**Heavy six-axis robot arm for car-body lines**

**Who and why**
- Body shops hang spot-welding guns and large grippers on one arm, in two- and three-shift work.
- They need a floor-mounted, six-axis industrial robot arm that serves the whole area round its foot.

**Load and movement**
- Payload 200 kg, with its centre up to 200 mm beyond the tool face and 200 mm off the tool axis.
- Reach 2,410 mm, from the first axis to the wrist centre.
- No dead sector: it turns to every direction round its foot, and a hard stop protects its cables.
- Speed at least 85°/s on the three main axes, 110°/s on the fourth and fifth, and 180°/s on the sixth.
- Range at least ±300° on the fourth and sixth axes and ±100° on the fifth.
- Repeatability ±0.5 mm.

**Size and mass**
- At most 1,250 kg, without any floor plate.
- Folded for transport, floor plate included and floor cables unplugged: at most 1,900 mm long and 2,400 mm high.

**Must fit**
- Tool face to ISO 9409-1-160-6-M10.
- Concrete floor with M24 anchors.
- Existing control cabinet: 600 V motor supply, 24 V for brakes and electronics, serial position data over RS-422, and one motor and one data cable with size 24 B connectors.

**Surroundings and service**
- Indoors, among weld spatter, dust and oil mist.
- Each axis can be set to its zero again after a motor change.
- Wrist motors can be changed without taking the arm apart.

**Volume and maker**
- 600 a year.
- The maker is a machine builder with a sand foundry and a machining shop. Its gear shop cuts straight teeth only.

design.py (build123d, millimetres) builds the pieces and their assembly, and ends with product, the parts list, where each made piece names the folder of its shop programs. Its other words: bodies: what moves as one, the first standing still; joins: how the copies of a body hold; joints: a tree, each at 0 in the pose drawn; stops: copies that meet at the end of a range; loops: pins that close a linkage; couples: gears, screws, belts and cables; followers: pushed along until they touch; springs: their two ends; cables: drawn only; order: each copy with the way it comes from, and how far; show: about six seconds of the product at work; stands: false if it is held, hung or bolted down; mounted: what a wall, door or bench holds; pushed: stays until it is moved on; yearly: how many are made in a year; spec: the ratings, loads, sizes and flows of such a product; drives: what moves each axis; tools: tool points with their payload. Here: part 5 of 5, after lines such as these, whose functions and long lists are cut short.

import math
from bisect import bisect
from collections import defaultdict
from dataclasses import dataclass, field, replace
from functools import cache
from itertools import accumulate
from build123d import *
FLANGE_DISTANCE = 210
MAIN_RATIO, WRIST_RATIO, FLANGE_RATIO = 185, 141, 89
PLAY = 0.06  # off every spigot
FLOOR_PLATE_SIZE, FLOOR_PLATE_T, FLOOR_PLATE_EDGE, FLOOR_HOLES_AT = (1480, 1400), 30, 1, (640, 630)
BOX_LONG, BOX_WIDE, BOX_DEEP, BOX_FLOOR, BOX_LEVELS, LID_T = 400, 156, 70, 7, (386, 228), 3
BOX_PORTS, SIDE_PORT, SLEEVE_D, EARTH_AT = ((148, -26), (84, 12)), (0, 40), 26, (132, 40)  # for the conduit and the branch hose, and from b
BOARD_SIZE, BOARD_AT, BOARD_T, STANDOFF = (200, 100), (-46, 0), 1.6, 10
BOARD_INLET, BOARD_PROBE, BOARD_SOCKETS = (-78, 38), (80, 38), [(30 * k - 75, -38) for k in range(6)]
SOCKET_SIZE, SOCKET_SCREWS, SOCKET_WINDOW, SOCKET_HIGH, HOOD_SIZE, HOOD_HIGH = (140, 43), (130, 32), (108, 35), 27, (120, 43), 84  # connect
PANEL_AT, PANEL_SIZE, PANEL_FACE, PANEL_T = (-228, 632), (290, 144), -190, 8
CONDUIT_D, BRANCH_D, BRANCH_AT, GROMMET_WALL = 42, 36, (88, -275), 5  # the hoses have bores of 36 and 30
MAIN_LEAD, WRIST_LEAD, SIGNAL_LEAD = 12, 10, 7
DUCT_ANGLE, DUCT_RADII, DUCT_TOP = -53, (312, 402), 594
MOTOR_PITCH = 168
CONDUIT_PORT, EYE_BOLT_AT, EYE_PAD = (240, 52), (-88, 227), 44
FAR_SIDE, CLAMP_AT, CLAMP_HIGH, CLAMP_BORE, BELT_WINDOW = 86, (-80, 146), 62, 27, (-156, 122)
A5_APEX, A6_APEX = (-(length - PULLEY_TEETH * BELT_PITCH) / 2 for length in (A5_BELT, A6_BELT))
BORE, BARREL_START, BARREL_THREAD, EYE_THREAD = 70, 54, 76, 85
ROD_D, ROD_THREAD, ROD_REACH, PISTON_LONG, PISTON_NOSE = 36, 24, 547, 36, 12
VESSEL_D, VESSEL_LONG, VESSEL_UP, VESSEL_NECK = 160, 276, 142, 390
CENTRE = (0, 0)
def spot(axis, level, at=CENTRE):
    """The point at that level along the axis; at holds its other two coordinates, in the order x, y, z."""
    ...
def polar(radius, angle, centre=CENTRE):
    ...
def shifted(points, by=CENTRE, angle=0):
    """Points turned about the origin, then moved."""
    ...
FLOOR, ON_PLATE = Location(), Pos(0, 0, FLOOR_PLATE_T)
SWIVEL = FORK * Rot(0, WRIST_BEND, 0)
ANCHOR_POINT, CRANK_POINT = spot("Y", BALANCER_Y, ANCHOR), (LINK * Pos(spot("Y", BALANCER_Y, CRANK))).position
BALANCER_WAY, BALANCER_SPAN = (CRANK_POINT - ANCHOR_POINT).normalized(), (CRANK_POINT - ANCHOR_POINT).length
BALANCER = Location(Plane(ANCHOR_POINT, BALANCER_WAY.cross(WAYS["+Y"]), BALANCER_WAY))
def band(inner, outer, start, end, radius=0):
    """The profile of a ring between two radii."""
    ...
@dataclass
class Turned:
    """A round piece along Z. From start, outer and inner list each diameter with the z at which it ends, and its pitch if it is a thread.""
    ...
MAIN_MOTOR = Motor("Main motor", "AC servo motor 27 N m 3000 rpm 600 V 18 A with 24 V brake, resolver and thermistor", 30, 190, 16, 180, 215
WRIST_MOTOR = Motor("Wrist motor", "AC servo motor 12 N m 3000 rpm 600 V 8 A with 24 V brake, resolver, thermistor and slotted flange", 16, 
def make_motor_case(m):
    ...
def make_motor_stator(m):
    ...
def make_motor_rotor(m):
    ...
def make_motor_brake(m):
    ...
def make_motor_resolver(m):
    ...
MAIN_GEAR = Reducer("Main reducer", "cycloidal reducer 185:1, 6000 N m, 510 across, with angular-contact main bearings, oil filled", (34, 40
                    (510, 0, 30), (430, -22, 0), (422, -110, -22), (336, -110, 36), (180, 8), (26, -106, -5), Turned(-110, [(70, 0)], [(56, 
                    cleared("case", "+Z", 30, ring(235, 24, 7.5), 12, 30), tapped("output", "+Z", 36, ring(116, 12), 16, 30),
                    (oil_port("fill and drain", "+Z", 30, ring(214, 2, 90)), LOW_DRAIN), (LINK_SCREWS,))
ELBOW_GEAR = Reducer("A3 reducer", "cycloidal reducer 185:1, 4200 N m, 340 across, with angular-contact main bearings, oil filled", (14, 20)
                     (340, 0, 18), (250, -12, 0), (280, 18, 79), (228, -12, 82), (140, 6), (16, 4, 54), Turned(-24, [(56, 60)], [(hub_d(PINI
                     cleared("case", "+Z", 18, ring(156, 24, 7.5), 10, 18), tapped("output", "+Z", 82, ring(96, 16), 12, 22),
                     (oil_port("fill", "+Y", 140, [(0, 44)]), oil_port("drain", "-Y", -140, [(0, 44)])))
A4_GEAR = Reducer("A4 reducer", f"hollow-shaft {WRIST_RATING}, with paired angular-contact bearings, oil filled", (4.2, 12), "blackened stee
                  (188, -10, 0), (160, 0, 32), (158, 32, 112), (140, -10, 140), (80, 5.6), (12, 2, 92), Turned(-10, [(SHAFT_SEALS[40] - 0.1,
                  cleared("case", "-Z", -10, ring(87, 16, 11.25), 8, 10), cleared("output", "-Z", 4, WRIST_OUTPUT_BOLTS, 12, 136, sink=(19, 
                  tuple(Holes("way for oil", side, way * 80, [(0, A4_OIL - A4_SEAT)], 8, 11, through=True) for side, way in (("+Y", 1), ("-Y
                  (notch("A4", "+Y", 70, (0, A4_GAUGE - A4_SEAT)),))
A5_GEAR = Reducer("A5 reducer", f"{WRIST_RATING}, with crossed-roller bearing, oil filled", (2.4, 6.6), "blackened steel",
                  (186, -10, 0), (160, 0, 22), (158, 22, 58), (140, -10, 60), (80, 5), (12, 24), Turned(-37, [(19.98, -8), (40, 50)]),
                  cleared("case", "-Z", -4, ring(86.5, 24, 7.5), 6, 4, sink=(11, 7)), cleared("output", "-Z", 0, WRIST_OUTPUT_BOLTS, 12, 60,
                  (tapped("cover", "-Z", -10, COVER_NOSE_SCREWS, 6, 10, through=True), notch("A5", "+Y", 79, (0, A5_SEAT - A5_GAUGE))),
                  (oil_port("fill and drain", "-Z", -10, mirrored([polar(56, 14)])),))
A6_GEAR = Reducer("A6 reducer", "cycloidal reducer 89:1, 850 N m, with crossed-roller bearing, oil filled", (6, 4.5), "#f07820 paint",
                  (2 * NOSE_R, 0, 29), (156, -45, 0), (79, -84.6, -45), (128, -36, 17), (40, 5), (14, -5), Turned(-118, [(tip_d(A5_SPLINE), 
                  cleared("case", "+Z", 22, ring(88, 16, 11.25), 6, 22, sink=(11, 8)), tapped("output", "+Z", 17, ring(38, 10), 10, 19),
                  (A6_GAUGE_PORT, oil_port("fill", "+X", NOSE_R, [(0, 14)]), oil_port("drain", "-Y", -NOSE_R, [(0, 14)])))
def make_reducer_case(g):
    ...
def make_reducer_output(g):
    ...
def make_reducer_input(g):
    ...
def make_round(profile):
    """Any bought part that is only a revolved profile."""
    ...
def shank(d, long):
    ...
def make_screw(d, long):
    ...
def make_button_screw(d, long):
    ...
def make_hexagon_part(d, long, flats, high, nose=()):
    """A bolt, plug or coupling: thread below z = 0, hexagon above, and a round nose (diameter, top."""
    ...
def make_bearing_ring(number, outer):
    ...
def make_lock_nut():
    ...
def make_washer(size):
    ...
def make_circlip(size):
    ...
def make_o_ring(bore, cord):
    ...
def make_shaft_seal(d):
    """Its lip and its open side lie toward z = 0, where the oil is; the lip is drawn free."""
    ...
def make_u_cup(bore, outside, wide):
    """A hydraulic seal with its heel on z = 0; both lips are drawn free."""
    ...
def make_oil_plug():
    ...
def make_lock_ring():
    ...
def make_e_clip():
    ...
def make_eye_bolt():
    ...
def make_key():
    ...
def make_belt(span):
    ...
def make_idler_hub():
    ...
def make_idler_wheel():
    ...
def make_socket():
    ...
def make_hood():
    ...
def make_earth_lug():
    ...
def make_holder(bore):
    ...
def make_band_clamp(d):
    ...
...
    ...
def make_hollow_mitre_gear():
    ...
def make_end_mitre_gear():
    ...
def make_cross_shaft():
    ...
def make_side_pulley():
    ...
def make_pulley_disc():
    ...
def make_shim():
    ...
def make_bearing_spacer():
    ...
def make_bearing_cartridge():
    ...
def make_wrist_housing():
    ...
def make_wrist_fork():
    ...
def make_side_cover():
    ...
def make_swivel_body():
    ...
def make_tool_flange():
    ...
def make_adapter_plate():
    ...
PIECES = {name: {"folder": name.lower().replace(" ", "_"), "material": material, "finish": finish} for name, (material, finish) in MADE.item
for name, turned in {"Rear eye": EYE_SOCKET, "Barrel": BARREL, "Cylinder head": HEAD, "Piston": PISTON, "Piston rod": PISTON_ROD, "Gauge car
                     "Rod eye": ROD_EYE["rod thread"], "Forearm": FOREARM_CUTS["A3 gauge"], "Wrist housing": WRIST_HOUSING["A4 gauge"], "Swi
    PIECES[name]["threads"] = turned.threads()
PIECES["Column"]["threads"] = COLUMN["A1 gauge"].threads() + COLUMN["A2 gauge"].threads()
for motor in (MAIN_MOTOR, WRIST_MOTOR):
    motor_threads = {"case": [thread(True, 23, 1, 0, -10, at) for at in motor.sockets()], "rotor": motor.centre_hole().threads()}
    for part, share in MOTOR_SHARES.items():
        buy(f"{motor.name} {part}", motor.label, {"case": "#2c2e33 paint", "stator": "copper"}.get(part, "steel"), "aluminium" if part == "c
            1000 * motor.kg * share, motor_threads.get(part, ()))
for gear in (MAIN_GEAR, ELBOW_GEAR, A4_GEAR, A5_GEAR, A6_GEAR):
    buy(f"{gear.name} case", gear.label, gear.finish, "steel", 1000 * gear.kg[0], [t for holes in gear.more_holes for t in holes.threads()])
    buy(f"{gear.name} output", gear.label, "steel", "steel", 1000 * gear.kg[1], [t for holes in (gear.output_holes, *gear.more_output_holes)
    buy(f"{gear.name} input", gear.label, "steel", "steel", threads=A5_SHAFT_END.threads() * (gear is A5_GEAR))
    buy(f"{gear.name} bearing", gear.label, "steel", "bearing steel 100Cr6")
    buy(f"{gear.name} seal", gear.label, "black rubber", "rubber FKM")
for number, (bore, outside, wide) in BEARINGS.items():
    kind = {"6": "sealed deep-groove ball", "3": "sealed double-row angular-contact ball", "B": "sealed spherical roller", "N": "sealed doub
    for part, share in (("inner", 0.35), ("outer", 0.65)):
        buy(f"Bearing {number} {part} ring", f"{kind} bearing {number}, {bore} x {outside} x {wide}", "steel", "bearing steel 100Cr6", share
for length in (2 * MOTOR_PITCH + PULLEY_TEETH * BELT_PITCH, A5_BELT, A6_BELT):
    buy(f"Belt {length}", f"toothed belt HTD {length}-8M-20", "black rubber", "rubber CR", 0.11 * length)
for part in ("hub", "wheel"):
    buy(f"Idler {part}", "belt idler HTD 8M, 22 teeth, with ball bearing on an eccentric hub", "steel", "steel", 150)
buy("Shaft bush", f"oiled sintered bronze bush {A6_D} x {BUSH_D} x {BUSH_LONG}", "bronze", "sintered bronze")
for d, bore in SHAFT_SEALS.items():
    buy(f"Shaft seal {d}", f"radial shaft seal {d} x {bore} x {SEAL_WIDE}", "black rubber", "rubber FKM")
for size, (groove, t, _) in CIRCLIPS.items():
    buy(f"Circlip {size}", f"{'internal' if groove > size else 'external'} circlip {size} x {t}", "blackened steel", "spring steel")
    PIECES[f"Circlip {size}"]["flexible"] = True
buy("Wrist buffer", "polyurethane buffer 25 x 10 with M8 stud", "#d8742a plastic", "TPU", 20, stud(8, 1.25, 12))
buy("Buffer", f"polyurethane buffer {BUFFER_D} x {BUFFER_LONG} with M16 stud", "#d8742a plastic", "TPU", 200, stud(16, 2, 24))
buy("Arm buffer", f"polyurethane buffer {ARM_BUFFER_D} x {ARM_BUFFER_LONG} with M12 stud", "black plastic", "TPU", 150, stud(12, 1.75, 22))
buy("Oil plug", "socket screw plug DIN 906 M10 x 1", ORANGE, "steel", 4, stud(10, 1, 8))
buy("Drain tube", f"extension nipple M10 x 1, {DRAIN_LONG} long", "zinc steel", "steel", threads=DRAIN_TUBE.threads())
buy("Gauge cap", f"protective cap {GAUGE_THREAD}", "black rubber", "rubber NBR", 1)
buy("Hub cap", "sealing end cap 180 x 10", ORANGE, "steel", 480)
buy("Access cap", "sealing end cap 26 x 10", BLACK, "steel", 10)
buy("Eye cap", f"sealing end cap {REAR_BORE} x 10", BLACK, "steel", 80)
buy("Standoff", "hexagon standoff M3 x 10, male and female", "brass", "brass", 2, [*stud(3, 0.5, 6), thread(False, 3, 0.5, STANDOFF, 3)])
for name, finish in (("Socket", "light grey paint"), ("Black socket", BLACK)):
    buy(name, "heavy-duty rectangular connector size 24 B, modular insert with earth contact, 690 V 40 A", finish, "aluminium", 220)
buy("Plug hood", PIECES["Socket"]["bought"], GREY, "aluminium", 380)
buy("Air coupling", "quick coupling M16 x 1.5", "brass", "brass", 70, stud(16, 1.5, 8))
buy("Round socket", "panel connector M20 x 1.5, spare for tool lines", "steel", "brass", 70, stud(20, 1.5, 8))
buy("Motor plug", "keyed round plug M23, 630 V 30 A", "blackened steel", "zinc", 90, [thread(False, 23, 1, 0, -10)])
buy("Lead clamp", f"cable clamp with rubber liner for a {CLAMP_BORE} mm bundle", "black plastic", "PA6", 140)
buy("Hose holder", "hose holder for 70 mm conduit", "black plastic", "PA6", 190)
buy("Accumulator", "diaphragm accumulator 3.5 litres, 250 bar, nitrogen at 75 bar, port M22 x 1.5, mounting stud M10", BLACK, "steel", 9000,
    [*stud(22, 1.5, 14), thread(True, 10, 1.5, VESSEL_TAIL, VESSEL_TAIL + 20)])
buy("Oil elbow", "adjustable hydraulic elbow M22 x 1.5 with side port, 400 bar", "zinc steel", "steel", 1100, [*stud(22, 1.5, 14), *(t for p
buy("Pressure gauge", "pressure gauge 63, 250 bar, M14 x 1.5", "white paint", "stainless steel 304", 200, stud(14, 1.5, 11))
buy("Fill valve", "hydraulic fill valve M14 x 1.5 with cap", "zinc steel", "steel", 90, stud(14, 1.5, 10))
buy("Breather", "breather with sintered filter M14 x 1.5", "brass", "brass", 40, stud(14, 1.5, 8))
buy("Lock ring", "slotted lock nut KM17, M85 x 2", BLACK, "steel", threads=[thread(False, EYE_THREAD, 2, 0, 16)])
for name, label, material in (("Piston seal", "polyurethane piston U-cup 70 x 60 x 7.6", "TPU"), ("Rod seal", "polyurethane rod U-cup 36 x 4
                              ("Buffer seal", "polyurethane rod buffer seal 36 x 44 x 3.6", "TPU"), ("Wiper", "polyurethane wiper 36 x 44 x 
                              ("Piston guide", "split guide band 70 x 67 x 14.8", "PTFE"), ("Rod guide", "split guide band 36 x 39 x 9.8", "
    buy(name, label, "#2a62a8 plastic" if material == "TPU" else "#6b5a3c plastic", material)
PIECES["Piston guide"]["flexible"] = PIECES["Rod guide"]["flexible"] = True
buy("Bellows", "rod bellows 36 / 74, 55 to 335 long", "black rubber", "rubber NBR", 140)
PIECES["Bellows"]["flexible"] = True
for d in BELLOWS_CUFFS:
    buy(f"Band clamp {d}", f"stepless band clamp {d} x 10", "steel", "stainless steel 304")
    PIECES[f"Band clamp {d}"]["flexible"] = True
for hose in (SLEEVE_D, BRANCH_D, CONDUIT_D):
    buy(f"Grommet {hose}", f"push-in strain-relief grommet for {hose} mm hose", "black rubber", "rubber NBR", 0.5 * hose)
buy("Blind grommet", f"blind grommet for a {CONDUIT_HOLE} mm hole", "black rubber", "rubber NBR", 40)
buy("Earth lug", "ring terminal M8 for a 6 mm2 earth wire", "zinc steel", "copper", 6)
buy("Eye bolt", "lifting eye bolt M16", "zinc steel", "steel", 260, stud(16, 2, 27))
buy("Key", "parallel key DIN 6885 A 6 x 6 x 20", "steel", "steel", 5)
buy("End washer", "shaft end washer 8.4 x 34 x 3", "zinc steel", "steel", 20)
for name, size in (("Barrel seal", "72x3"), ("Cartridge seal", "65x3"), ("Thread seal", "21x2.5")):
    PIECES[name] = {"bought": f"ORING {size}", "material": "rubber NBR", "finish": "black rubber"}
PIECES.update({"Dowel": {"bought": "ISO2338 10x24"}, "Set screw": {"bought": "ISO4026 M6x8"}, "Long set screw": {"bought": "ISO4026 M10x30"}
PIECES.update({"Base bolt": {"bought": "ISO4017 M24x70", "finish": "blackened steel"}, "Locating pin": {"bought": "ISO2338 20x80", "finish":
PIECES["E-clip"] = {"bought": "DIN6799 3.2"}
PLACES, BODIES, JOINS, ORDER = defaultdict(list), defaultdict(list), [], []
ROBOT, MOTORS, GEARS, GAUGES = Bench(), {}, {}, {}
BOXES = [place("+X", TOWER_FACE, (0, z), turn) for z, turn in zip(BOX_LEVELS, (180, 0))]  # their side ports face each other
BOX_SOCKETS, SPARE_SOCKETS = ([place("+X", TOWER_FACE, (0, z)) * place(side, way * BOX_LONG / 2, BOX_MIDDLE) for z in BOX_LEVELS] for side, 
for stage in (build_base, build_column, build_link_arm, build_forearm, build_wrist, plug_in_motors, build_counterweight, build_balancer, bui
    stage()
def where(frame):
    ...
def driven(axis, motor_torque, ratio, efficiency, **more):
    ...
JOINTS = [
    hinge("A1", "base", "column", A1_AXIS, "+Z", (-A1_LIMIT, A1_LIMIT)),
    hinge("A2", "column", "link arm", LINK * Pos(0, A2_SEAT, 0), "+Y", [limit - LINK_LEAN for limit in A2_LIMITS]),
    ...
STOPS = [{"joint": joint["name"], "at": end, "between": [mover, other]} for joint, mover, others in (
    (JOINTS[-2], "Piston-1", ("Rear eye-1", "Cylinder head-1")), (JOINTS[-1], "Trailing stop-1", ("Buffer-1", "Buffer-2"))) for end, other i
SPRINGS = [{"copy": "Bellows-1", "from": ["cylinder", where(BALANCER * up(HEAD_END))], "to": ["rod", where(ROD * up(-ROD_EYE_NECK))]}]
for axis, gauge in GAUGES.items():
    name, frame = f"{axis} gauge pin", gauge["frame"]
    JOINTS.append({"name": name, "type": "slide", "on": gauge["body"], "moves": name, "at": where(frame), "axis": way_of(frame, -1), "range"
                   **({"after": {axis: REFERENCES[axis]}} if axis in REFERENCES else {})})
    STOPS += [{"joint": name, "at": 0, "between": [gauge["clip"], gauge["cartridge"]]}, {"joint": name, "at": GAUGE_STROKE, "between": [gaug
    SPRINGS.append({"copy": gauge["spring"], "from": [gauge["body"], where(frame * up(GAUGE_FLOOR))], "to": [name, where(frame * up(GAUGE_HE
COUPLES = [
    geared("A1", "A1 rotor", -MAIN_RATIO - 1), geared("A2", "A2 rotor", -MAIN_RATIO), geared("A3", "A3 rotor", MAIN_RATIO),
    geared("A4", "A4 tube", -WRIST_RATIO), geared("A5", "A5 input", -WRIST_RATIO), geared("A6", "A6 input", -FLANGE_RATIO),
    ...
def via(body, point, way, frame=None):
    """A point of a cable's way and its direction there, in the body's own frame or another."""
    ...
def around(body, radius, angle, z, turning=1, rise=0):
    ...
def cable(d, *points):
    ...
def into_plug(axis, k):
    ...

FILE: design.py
def floor_cables():
    """The data and the motor cable to the cabinet, coiled round the foot."""
    tail = [via("base", (-740, 170, 14), (-0.5, -1, 0)), via("base", (-830, -260, 12 - FLOOR_PLATE_T), (0, -1, 0))]
    return [cable(d, via("base", (0, 0, SOCKET_HIGH + HOOD_HIGH), (0, 0, 1), socket), *(around("base", radius + 1.05 * d * k / 8, 90 + 45 * k, d / 2) for k in range(count)), *end)
            for socket, d, radius, count, end in zip(BOX_SOCKETS, (24, 32), (568, 504), (18, 16), (tail, ()))]


def rolling_loop(radius, end, fall):
    """Along the foot, up in a bight that travels half as far as A1, and back under the table: 370 degrees of slack."""
    return [*(around("base", radius, angle, z, rise=rise) for angle, z, rise in ((50, 190, -0.4), (90, 105, -0.3), (130, 64, 0), (165, 64, 0), (200, 64, 0))),
            via("base", (*polar(radius, 226), 194), (0, 0, 1)),
            *(around("column", radius, 200 + (end + 26 - 200) * k / 6, 324 - fall * k / 6, -1) for k in range(7))]


def conduit():
    return cable(CONDUIT_D, *(via("base", (*BOX_PORTS[0], z), (0, 0, -1), BOXES[1]) for z in (0, -14)), *rolling_loop(324, DUCT_ANGLE, 42),
                 via("column", (*polar(286, DUCT_ANGLE), 402), (0, 0, 1)), via("column", DUCT_FOOT, DUCT_WAY), via("column", DUCT_MOUTH, DUCT_WAY),
                 via("link arm", (0, -372, 40), (0.5, 0, -0.8)), via("link arm", (330, -270, -90), (1, 0, 0)), via("link arm", (800, -368, 20), (1, 0, 0)),
                 via("link arm", (940, -368, -100), (0.1, 0.1, -1)), *(via("forearm", spot("Y", y, CONDUIT_PORT), (0, 1, 0)) for y in (-90, FAR_SIDE + 8)))


def branch_hose():
    return cable(BRANCH_D, *(via("base", (*BOX_PORTS[1], z), (0, 0, -1), BOXES[1]) for z in (0, -14)), *rolling_loop(284, -72, 72),
                 *(via("column", (*BRANCH_AT, z), (0, 0, 1)) for z in (440, 540)), *(via("column", (0, 0, z), (0, 0, -1), BRANCH_PORT) for z in (2, -22)))


# Each motor has a power lead and a signal lead, and each runs uncut from the base to its plug.
POWER, SIGNAL = 0, 1
MOTOR_LEADS = [(axis, kind) for axis in ("A1", "A2", "A3", *WRIST_MOTORS) for kind in (POWER, SIGNAL)]
TOOL_LEAD = ("tool", SIGNAL)
BRANCH_LEADS, CONDUIT_LEADS, WRIST_LEADS = [*MOTOR_LEADS[:4], TOOL_LEAD], MOTOR_LEADS[4:], MOTOR_LEADS[6:]


def lead_d(axis, kind):
    return SIGNAL_LEAD if kind == SIGNAL else WRIST_LEAD if axis in WRIST_MOTORS else MAIN_LEAD


def bundle(leads, start=0, centre=CENTRE):
    """Where each of these leads lies round the inside of a hose, counter-clockwise from the angle start."""
    sizes = [lead_d(*lead) for lead in leads]
    steps = [(a + b) / 2 for a, b in zip(sizes, sizes[1:] + sizes[:1])]
    radius = max(step / 2 / math.sin(math.pi * step / sum(sizes)) for step in steps)
    return {lead: polar(radius, start + 360 * run / sum(sizes), centre) for lead, run in zip(leads, (0, *accumulate(steps)))}


def box_leads():
    """Power leads from the lower box's socket, and signal leads from the upper box through the side port, into the two hoses."""
    data, power = BOXES
    inward, down = (-1, 0, 0), (0, 0, -1)

    def from_socket(box, end, y, z=BOX_MIDDLE[1]):
        return via("base", (end * BOX_LONG / 2, y, z), (-end, 0, 0), box)

    def on_board(at, way):
        return via("base", (*shifted([at], BOARD_AT)[0], BOX_FLOOR + STANDOFF + BOARD_T), (0, 0, way), data)

    mouths = {**bundle(CONDUIT_LEADS, 25, BOX_PORTS[0]), **bundle(BRANCH_LEADS, -76, BOX_PORTS[1])}
    ways = bundle([TOOL_LEAD, *MOTOR_LEADS[SIGNAL::2]], 0, SIDE_PORT)
    *resolvers, _ = sorted(ways, key=ways.get)
    starts = {lead: [on_board(at, 1), via("base", (0.8 * (BOARD_AT[0] + at[0]), -2, 52), (-(BOARD_AT[0] + at[0]), 36, 0), data)] for lead, at in zip(resolvers, BOARD_SOCKETS)}
    starts[TOOL_LEAD] = [from_socket(data, 1, -20), via("base", (60, 4, 50), inward, data)]
    leads = []
    for lead, (x, z) in ways.items():
        u, v = mouths[lead]
        leads.append(cable(SIGNAL_LEAD, *starts[lead], *(via("base", (x, BOX_WIDE / 2 + y, z), (0, 1, 0), data) for y in (-12, 14)),
                           via("base", (u - 38, v, 52), (1, 0, 0), power), via("base", (u, v, 0), down, power)))
    for k, lead in enumerate(sorted(MOTOR_LEADS[POWER::2], key=lambda lead: mouths[lead][1])):
        leads.append(cable(lead_d(*lead), from_socket(power, 1, 13 * k - 44, 46), via("base", (*mouths[lead], -8), down, power)))
    earth = cable(5, from_socket(power, 1, EARTH_AT[1], 28), via("base", (EARTH_AT[0] + 22, EARTH_AT[1], BOX_FLOOR + 4), inward, power))
    return [*leads, cable(SIGNAL_LEAD, from_socket(data, -1, BOARD_INLET[1], 50), on_board(BOARD_INLET, -1)),
            cable(5, from_socket(data, 1, BOARD_PROBE[1]), via("base", (60, BOARD_PROBE[1], 42), inward, data), on_board(BOARD_PROBE, -1)), {**earth, "finish": "#9cb82c plastic"}]


def column_leads():
    """From the end of the branch hose to the motors of A1 and A2, and to the socket for the tool's lines."""
    leads = []
    for (axis, kind), (u, v) in bundle(BRANCH_LEADS, 52).items():
        start = [via("column", (u, v, -22), (0, 0, -1), BRANCH_PORT), via("column", (-20, u - 116, BRANCH_LEVEL + v), (-1, 0, 0))]
        if axis == "A1":
            rest = [via("column", (-165, -118, 690 + 14 * kind), (-1, 0, 0.3)), via("column", (-212, -70, 712 + 14 * kind), (0, 1, 0.2)), into_plug(axis, kind)]
        elif axis == "A2":
            port = (A2_LEAD_PORT[0], A2_LEAD_PORT[1] + 4 - 11 * kind)
            rest = [via("column", (-135 - 14 * kind, -20, 650), (0, 1, 0.2)), *(via("column", spot("Y", y, port), (0, 1, 0)) for y in (150, 190)),
                    via("column", (-40, 290, 650 - 16 * kind), (1, 0.2, -0.4)), via("column", (290, 320, 600 - 20 * kind), (1, 0, 0)), into_plug(axis, kind)]
        else:
            rest = [via("column", spot("Y", PANEL_FACE - PANEL_T, shifted([PANEL_SOCKET], PANEL_AT)[0]), (0, -1, 0))]
        leads.append(cable(lead_d(axis, kind), *start, *rest))
    return leads


def forearm_leads():
    """From the end of the conduit to the motor of A3, and through the clamp to those of the wrist."""
    clamped, leads = bundle(WRIST_LEADS, 40, (FAR_SIDE + CLAMP_HIGH, CLAMP_AT[1])), []
    for lead, (u, v) in bundle(CONDUIT_LEADS, -24).items():
        points = [via("forearm", spot("Y", FAR_SIDE + 8, shifted([(u, v)], CONDUIT_PORT)[0]), (0, 1, 0))]
        if lead in clamped:
            points += [via("forearm", (CONDUIT_PORT[0] - 66, FAR_SIDE + 74 + u, CONDUIT_PORT[1] + 20 + v), (-1, 0, 0.3)),
                       *(via("forearm", spot("X", CLAMP_AT[0] + x, clamped[lead]), (-1, 0, 0)) for x in (22, -22))]
        leads.append(cable(lead_d(*lead), *points, into_plug(*lead)))
    return leads


def copies(piece, shape):
    return [ON_PLATE * at * shape for at in PLACES[piece]]


if __name__ == "__main__":
    assembly = Compound(children=[
        *copies("Floor plate", make_floor_plate()),  # Floor plate
        *copies("Base frame", make_base_frame()),  # Base frame
        *copies("Trailing stop", make_trailing_stop()),  # Trailing stop
        *copies("Column", make_column()),  # Column
        *copies("Gauge cartridge", make_gauge_cartridge()),  # Gauge cartridge
        *copies("Input pinion", make_input_pinion()),  # Input pinion
        *copies("Anchor pin", make_anchor_pin()),  # Anchor pin
        *copies("Link arm", make_link_arm()),  # Link arm
        *copies("A4 pulley", make_a4_pulley()),  # A4 pulley
        *copies("A5 tube", make_a5_tube()),  # A5 tube
        *copies("A5 pulley", make_a5_pulley()),  # A5 pulley
        *copies("A4 tube", make_a4_tube()),  # A4 tube
        *copies("Forearm", make_forearm()),  # Forearm
        *copies("A4 motor pulley", make_a4_motor_pulley()),  # A4 motor pulley
        *copies("A5 motor pulley", make_a5_motor_pulley()),  # A5 motor pulley
        *copies("A6 coupling", make_a6_coupling()),  # A6 coupling
        *copies("A6 shaft", make_a6_shaft()),  # A6 shaft
        *copies("A3 pinion", make_a3_pinion()),  # A3 pinion
        *copies("Swivel body", make_swivel_body()),  # Swivel body
        *copies("Hollow mitre gear", make_hollow_mitre_gear()),  # Hollow mitre gear
        *copies("Tool flange", make_tool_flange()),  # Tool flange
        *copies("Wrist fork", make_wrist_fork()),  # Wrist fork
        *copies("End mitre gear", make_end_mitre_gear()),  # End mitre gear
        *copies("Bearing cartridge", make_bearing_cartridge()),  # Bearing cartridge
        *copies("Bearing spacer", make_bearing_spacer()),  # Bearing spacer
        *copies("Cross shaft", make_cross_shaft()),  # Cross shaft
        *copies("Side pulley", make_side_pulley()),  # Side pulley
        *copies("Pulley disc", make_pulley_disc()),  # Pulley disc
        *copies("Side cover", make_side_cover()),  # Side cover
        *copies("Wrist housing", make_wrist_housing()),  # Wrist housing
        *copies("Adapter plate", make_adapter_plate()),  # Adapter plate
        *copies("Counterweight", make_counterweight()),  # Counterweight
        *copies("Rear eye", make_rear_eye()),  # Rear eye
        *copies("Barrel", make_barrel()),  # Barrel
        *copies("Piston rod", make_piston_rod()),  # Piston rod
        *copies("Piston", make_piston()),  # Piston
        *copies("Cylinder head", make_cylinder_head()),  # Cylinder head
        *copies("Rod eye", make_rod_eye()),  # Rod eye
        *copies("Crank spacer", make_crank_spacer()),  # Crank spacer
        *copies("Vessel guard", make_vessel_guard()),  # Vessel guard
        *copies("Crank pin", make_crank_pin()),  # Crank pin
        *copies("Connector box", make_connector_box()),  # Connector box
        *copies("Resolver board", make_resolver_board()),  # Resolver board
        *copies("Box lid", make_box_lid()),  # Box lid
        *copies("Drum cover", make_drum_cover()),  # Drum cover
        *copies("Connector plate", make_connector_plate()),  # Connector plate
        *copies("Hatch", make_hatch()),  # Hatch
        *copies("Holder plate", make_holder_plate()),  # Holder plate
        *copies("Hose bracket", make_hose_bracket()),  # Hose bracket
        *copies("Pulley case", make_pulley_case()),  # Pulley case
        *copies("Pulley spacer", make_pulley_spacer()),  # Pulley spacer
        *copies("Pulley journal", make_pulley_journal()),  # Pulley journal
        *copies("Bearing plate", make_bearing_plate()),  # Bearing plate
        *copies("Shim", make_shim()),  # Shim
        *copies("Gauge pin", make_gauge_pin()),  # Gauge pin
        *copies("Gauge spring", make_gauge_spring()),  # Gauge spring
        *copies("Main reducer case", make_reducer_case(MAIN_GEAR)),  # Main reducer case
        *copies("Main reducer output", make_reducer_output(MAIN_GEAR)),  # Main reducer output
        *copies("Main reducer input", make_reducer_input(MAIN_GEAR)),  # Main reducer input
        *copies("Main reducer seal", make_round(MAIN_GEAR.seal())),  # Main reducer seal
        *copies("Main reducer bearing", make_round(MAIN_GEAR.bearing())),  # Main reducer bearing
        *copies("Main motor case", make_motor_case(MAIN_MOTOR)),  # Main motor case
        *copies("Main motor stator", make_motor_stator(MAIN_MOTOR)),  # Main motor stator
        *copies("Main motor rotor", make_motor_rotor(MAIN_MOTOR)),  # Main motor rotor
        *copies("Main motor brake", make_motor_brake(MAIN_MOTOR)),  # Main motor brake
        *copies("Main motor resolver", make_motor_resolver(MAIN_MOTOR)),  # Main motor resolver
        *copies("Wrist motor case", make_motor_case(WRIST_MOTOR)),  # Wrist motor case
        *copies("Wrist motor stator", make_motor_stator(WRIST_MOTOR)),  # Wrist motor stator
        *copies("Wrist motor rotor", make_motor_rotor(WRIST_MOTOR)),  # Wrist motor rotor
        *copies("Wrist motor brake", make_motor_brake(WRIST_MOTOR)),  # Wrist motor brake
        *copies("Wrist motor resolver", make_motor_resolver(WRIST_MOTOR)),  # Wrist motor resolver
        *copies("A3 reducer case", make_reducer_case(ELBOW_GEAR)),  # A3 reducer case
        *copies("A3 reducer output", make_reducer_output(ELBOW_GEAR)),  # A3 reducer output
        *copies("A3 reducer input", make_reducer_input(ELBOW_GEAR)),  # A3 reducer input
        *copies("A3 reducer seal", make_round(ELBOW_GEAR.seal())),  # A3 reducer seal
        *copies("A3 reducer bearing", make_round(ELBOW_GEAR.bearing())),  # A3 reducer bearing

        *copies("A6 reducer case", make_reducer_case(A6_GEAR)),  # A6 reducer case
        *copies("A6 reducer output", make_reducer_output(A6_GEAR)),  # A6 reducer output
        *copies("A6 reducer input", make_reducer_input(A6_GEAR)),  # A6 reducer input
        *copies("A6 reducer seal", make_round(A6_GEAR.seal())),  # A6 reducer seal
        *copies("A6 reducer bearing", make_round(A6_GEAR.bearing())),  # A6 reducer bearing
        *copies("A5 reducer case", make_reducer_case(A5_GEAR)),  # A5 reducer case
        *copies("A5 reducer output", make_reducer_output(A5_GEAR)),  # A5 reducer output
        *copies("A5 reducer input", make_reducer_input(A5_GEAR)),  # A5 reducer input
        *copies("A5 reducer seal", make_round(A5_GEAR.seal())),  # A5 reducer seal
        *copies("A5 reducer bearing", make_round(A5_GEAR.bearing())),  # A5 reducer bearing
        *copies("A4 reducer case", make_reducer_case(A4_GEAR)),  # A4 reducer case
        *copies("A4 reducer output", make_reducer_output(A4_GEAR)),  # A4 reducer output
        *copies("A4 reducer input", make_reducer_input(A4_GEAR)),  # A4 reducer input
        *copies("A4 reducer seal", make_round(A4_GEAR.seal())),  # A4 reducer seal
        *copies("A4 reducer bearing", make_round(A4_GEAR.bearing())),  # A4 reducer bearing
        *copies("Bearing 3208 inner ring", make_bearing_ring("3208", False)),  # Bearing 3208 inner ring
        *copies("Bearing 3208 outer ring", make_bearing_ring("3208", True)),  # Bearing 3208 outer ring
        *copies("Bearing 6014 inner ring", make_bearing_ring("6014", False)),  # Bearing 6014 inner ring
        *copies("Bearing 6014 outer ring", make_bearing_ring("6014", True)),  # Bearing 6014 outer ring
        *copies("Bearing 3205 inner ring", make_bearing_ring("3205", False)),  # Bearing 3205 inner ring
        *copies("Bearing 3205 outer ring", make_bearing_ring("3205", True)),  # Bearing 3205 outer ring
        *copies("Bearing 6005 inner ring", make_bearing_ring("6005", False)),  # Bearing 6005 inner ring
        *copies("Bearing 6005 outer ring", make_bearing_ring("6005", True)),  # Bearing 6005 outer ring
        *copies("Bearing 61912 inner ring", make_bearing_ring("61912", False)),  # Bearing 61912 inner ring
        *copies("Bearing 61912 outer ring", make_bearing_ring("61912", True)),  # Bearing 61912 outer ring
        *copies("Bearing 61910 inner ring", make_bearing_ring("61910", False)),  # Bearing 61910 inner ring
        *copies("Bearing 61910 outer ring", make_bearing_ring("61910", True)),  # Bearing 61910 outer ring
        *copies("Bearing 61808 inner ring", make_bearing_ring("61808", False)),  # Bearing 61808 inner ring
        *copies("Bearing 61808 outer ring", make_bearing_ring("61808", True)),  # Bearing 61808 outer ring
        *copies("Bearing NNF5009 inner ring", make_bearing_ring("NNF5009", False)),  # Bearing NNF5009 inner ring
        *copies("Bearing NNF5009 outer ring", make_bearing_ring("NNF5009", True)),  # Bearing NNF5009 outer ring
        *copies("Bearing BS2207 inner ring", make_bearing_ring("BS2207", False)),  # Bearing BS2207 inner ring
        *copies("Bearing BS2207 outer ring", make_bearing_ring("BS2207", True)),  # Bearing BS2207 outer ring
        *copies("Shaft seal 20", make_shaft_seal(20)),  # Shaft seal 20
        *copies("Shaft seal 30", make_shaft_seal(30)),  # Shaft seal 30
        *copies("Shaft seal 40", make_shaft_seal(40)),  # Shaft seal 40
        *copies("Shaft seal 70", make_shaft_seal(70)),  # Shaft seal 70
        *copies("Cartridge seal", make_o_ring(65, 3)),  # Cartridge seal
        *copies("Locating pin", make_round(Turned(0, [(20, 80)], edge=2).profile())),  # Locating pin
        *copies("Washer M24", make_washer(24)),  # Washer M24
        *copies("Base bolt", make_hexagon_part(24, 70, 36, 15)),  # Base bolt
        *copies("Buffer", make_round(BUFFER)),  # Buffer
        *copies("Set screw", make_round([*shank(6, 8), (0, 0)])),  # Set screw
        *copies("Washer M16", make_washer(16)),  # Washer M16
        *copies("Gauge cap", make_round(GAUGE_CAP)),  # Gauge cap
        *copies("Oil plug", make_oil_plug()),  # Oil plug
        *copies("Drain tube", make_round(DRAIN_TUBE.profile())),  # Drain tube
        *copies("E-clip", make_e_clip()),  # E-clip
        *copies("Arm buffer", make_round(ARM_BUFFER)),  # Arm buffer
        *copies("Access cap", make_round(end_cap(COLUMN["screw ways"].d))),  # Access cap
        *copies("Circlip 60", make_circlip(60)),  # Circlip 60
        *copies("Washer M8", make_washer(8)),  # Washer M8
        *copies("Black washer M8", make_washer(8)),  # Black washer M8
        *copies("Black washer M10", make_washer(10)),  # Black washer M10
        *copies("Long set screw", make_round([*shank(10, 30), (0, 0)])),  # Long set screw
        *copies("Hub cap", make_round(end_cap(MAIN_GEAR.spigot[0]))),  # Hub cap
        *copies("Shaft bush", make_round(SHAFT_BUSH)),  # Shaft bush
        *copies("Circlip 45", make_circlip(45)),  # Circlip 45
        *copies("Circlip 75", make_circlip(75)),  # Circlip 75
        *copies("Belt 560", make_belt(MOTOR_PITCH)),  # Belt 560
        *copies("End washer", make_round(band(4.2, 17, 0, 3))),  # End washer
        *copies("Eye bolt", make_eye_bolt()),  # Eye bolt
        *copies("Washer M12", make_washer(12)),  # Washer M12
        *copies("Circlip 110", make_circlip(110)),  # Circlip 110
        *copies("Key", make_key()),  # Key
        *copies("Wrist buffer", make_round(WRIST_BUFFER)),  # Wrist buffer
        *copies("Idler hub", make_idler_hub()),  # Idler hub
        *copies("Idler wheel", make_idler_wheel()),  # Idler wheel
        *copies("Belt 720", make_belt(-A5_APEX)),  # Belt 720
        *copies("Belt 680", make_belt(-A6_APEX)),  # Belt 680
        *copies("Dowel", make_round(Turned(0, [(10, 24)], edge=1).profile())),  # Dowel
        *copies("Motor plug", make_round(MOTOR_PLUG)),  # Motor plug
        *copies("Washer M20", make_washer(20)),  # Washer M20
        *copies("Circlip 72", make_circlip(72)),  # Circlip 72
        *copies("Barrel seal", make_o_ring(72, 3)),  # Barrel seal
        *copies("Thread seal", make_o_ring(21, 2.5)),  # Thread seal
        *copies("Piston seal", make_u_cup(PISTON_SEAL[0], BORE, 7.6)),  # Piston seal
        *copies("Rod seal", make_u_cup(ROD_D, ROD_SEAL[0], 5.5)),  # Rod seal
        *copies("Buffer seal", make_u_cup(ROD_D, BUFFER_SEAL[0], 3.6)),  # Buffer seal
        *copies("Wiper", make_u_cup(ROD_D, WIPER[0], 3.6)),  # Wiper
        *copies("Piston guide", make_round(band(PISTON_GUIDE[0] / 2, (BORE - PLAY) / 2, 0, 14.8))),  # Piston guide
        *copies("Rod guide", make_round(band((ROD_D + PLAY) / 2, ROD_GUIDE[0] / 2, 0, 9.8))),  # Rod guide
        *copies("Lock ring", make_lock_ring()),  # Lock ring
        *copies("Breather", make_hexagon_part(14, 8, 27, 5, (24, 9, 14))),  # Breather
        *copies("Bellows", make_bellows()),  # Bellows
        *copies("Band clamp 80", make_band_clamp(80)),  # Band clamp 80
        *copies("Band clamp 42", make_band_clamp(42)),  # Band clamp 42
        *copies("Oil elbow", make_oil_elbow()),  # Oil elbow
        *copies("Accumulator", make_round(VESSEL)),  # Accumulator
        *copies("Fill valve", make_hexagon_part(14, 10, 27, 10, (26, 34, 0))),  # Fill valve
        *copies("Pressure gauge", make_round(PRESSURE_GAUGE)),  # Pressure gauge
        *copies("Lock nut", make_lock_nut()),  # Lock nut
        *copies("Eye cap", make_round(end_cap(REAR_BORE))),  # Eye cap
        *copies("Blind grommet", make_round(BLIND_GROMMET)),  # Blind grommet
        *copies("Grommet 36", make_round(grommet(BRANCH_D))),  # Grommet 36
        *copies("Socket", make_socket()),  # Socket
        *copies("Plug hood", make_hood()),  # Plug hood
        *copies("Grommet 42", make_round(grommet(CONDUIT_D))),  # Grommet 42
        *copies("Black socket", make_socket()),  # Black socket
        *copies("Earth lug", make_earth_lug()),  # Earth lug
        *copies("Standoff", make_hexagon_part(3, 6, 5.5, 3, (5.4, STANDOFF, 3))),  # Standoff
        *copies("Air coupling", make_hexagon_part(16, 8, 24, 10, (22, 34, 10))),  # Air coupling
        *copies("Round socket", make_hexagon_part(20, 8, 28, 6, (26, 26, 18))),  # Round socket
        *copies("Grommet 26", make_round(grommet(SLEEVE_D))),  # Grommet 26
        *copies("Lead clamp", make_holder(CLAMP_BORE)),  # Lead clamp
        *copies("Hose holder", make_holder(70)),  # Hose holder
        *copies("Screw M3x6", make_screw(3, 6)),  # Screw M3x6
        *copies("Screw M4x10", make_screw(4, 10)),  # Screw M4x10
        *copies("Screw M4x12", make_screw(4, 12)),  # Screw M4x12
        *copies("Button screw M5x12", make_button_screw(5, 12)),  # Button screw M5x12
        *copies("Button screw M6x12", make_button_screw(6, 12)),  # Button screw M6x12
        *copies("Black screw M6x12", make_screw(6, 12)),  # Black screw M6x12
        *copies("Painted screw M6x16", make_screw(6, 16)),  # Painted screw M6x16
        *copies("Screw M6x16", make_screw(6, 16)),  # Screw M6x16
        *copies("Screw M6x20", make_screw(6, 20)),  # Screw M6x20
        *copies("Screw M6x35", make_screw(6, 35)),  # Screw M6x35
        *copies("Button screw M8x20", make_button_screw(8, 20)),  # Button screw M8x20
        *copies("Screw M8x20", make_screw(8, 20)),  # Screw M8x20
        *copies("Screw M8x25", make_screw(8, 25)),  # Screw M8x25
        *copies("Screw M8x30", make_screw(8, 30)),  # Screw M8x30
        *copies("Painted screw M8x35", make_screw(8, 35)),  # Painted screw M8x35
        *copies("Button screw M8x40", make_button_screw(8, 40)),  # Button screw M8x40
        *copies("Black screw M10x20", make_screw(10, 20)),  # Black screw M10x20
        *copies("Screw M10x25", make_screw(10, 25)),  # Screw M10x25
        *copies("Black screw M10x25", make_screw(10, 25)),  # Black screw M10x25
        *copies("Screw M10x30", make_screw(10, 30)),  # Screw M10x30
        *copies("Painted screw M10x40", make_screw(10, 40)),  # Painted screw M10x40
        *copies("Screw M12x35", make_screw(12, 35)),  # Screw M12x35
        *copies("Screw M12x55", make_screw(12, 55)),  # Screw M12x55
        *copies("Screw M12x80", make_screw(12, 80)),  # Screw M12x80
        *copies("Screw M12x100", make_screw(12, 100)),  # Screw M12x100
        *copies("Painted screw M12x110", make_screw(12, 110)),  # Painted screw M12x110
        *copies("Screw M12x160", make_screw(12, 160)),  # Screw M12x160
        *copies("Painted screw M16x55", make_screw(16, 55)),  # Painted screw M16x55
        *copies("Screw M16x160", make_screw(16, 160)),  # Screw M16x160
        *copies("Black screw M20x130", make_screw(20, 130)),  # Black screw M20x130
    ])

product = {
    "name": "Six-axis heavy industrial robot arm",
    "yearly": 600,
    "pieces": PIECES,
    "bodies": dict(BODIES),
    "joins": JOINS,
    "joints": JOINTS,
    "stops": STOPS,
    "loops": [{"between": ["rod", "link arm"], "at": where(Pos(CRANK_POINT)), "axis": [0, 1, 0]}],
    "couples": COUPLES,
    "followers": [{"joint": "trailing stop", "between": ["Trailing stop-1", "Column-1"], "pushed": True}],
    "springs": SPRINGS,
    "drives": [*(driven(axis, 27, MAIN_RATIO, 0.84) for axis in ("A1", "A2", "A3")), driven("A4", 12, WRIST_RATIO, 0.79),
               driven("A5", 12, WRIST_RATIO, 0.76, **{"with": "A4"}), driven("A6", 12, FLANGE_RATIO, 0.76, **{"with": "A4"})],
    "tools": [{"on": "Tool flange-1", "at": where(SWIVEL * Pos(FLANGE_DISTANCE, 0, 0)), "payload_kg": 200}],
    # Supply, all from the controller's cabinet, which also holds the fuses, the six drivers and the two-channel stop circuit that cuts them and drops the brakes:
    #   600 V link, three phases a motor: A1 to A3 18 A (45 A peak) on 4 mm2, A4 to A6 8 A (20 A peak) on 1.5 mm2; motor cable to the lower box
    #   plugs and terminals bear 30 A or more steadily, and the peaks for the second that they last
    #   24 V 6 A brake output: one pair in each motor's power lead
    #   24 V 0.6 A for the resolver board, which makes its own 5 V, and 15 V for the resolvers' 7 V excitation; data cable to the upper box, with the RS-422 pairs
    #   earth: from the motor cable to its own screw in the base frame, and one core in each power lead to the motor's case and its link
    # Each resolver and thermistor has a shielded lead to its own socket on the resolver board; the shields are earthed there through the standoffs.
    # The mastering probe plugs into the upper box's spare socket, and has its own input on the board.
    # A1 and A2: lower box, loop in the drum, branch hose through the table and into the column, then a power and a resolver lead to each motor.
    # A3 to A6: lower box, loop in the drum, conduit through the link arm and the forearm, then a power and a resolver lead to each motor.
    # The air couplings and spare sockets wait for a tool, and have no lines behind them but the one signal lead
    "cables": [*floor_cables(), conduit(), branch_hose(), *box_leads(), *column_leads(), *forearm_leads()],
    "order": ORDER,
    "show": [{"move": {"A1": -35, "A2": 75, "A3": -55, "A5": -37}, "seconds": 1.6},
             {"move": {"A2": 45, "A3": -70, "A5": -10, "A6": 90}, "seconds": 1},
             {"move": {"A1": 60, "A2": 65, "A3": -95, "A4": 90, "A5": -130, "A6": -180}, "seconds": 1.8},
             {"move": {"A1": 0, "A2": 0, "A3": 0, "A4": 0, "A5": 0, "A6": 0}, "seconds": 1.8}],
    "stands": False,
    "mounted": ["Floor plate-1"],
    "spec": {"grams": 1120000 + 485000,  # the robot, and its floor plate
             "mates": [["Tool flange-1", "PCD 160"]],
             "loads": [{"in": "Barrel-1", "bar": 180},  # proof pressure
                       *({"on": pin, "newtons": 33000, "way": list(BALANCER_WAY * way), "at": where(Pos(at))}
                         for pin, way, at in (("Anchor pin-1", 1, ANCHOR_POINT), ("Crank pin-1", -1, CRANK_POINT)))],
             "flows": [{"of": "oil", "bar": 115, "bore": 4, "in": where(BALANCER * Pos((BORE + ROD_D) / 4, 0, HEAD.start - 20)), "out": where(BALANCER * Pos(VESSEL_UP, 0, VESSEL_NECK - 10))}]},
}
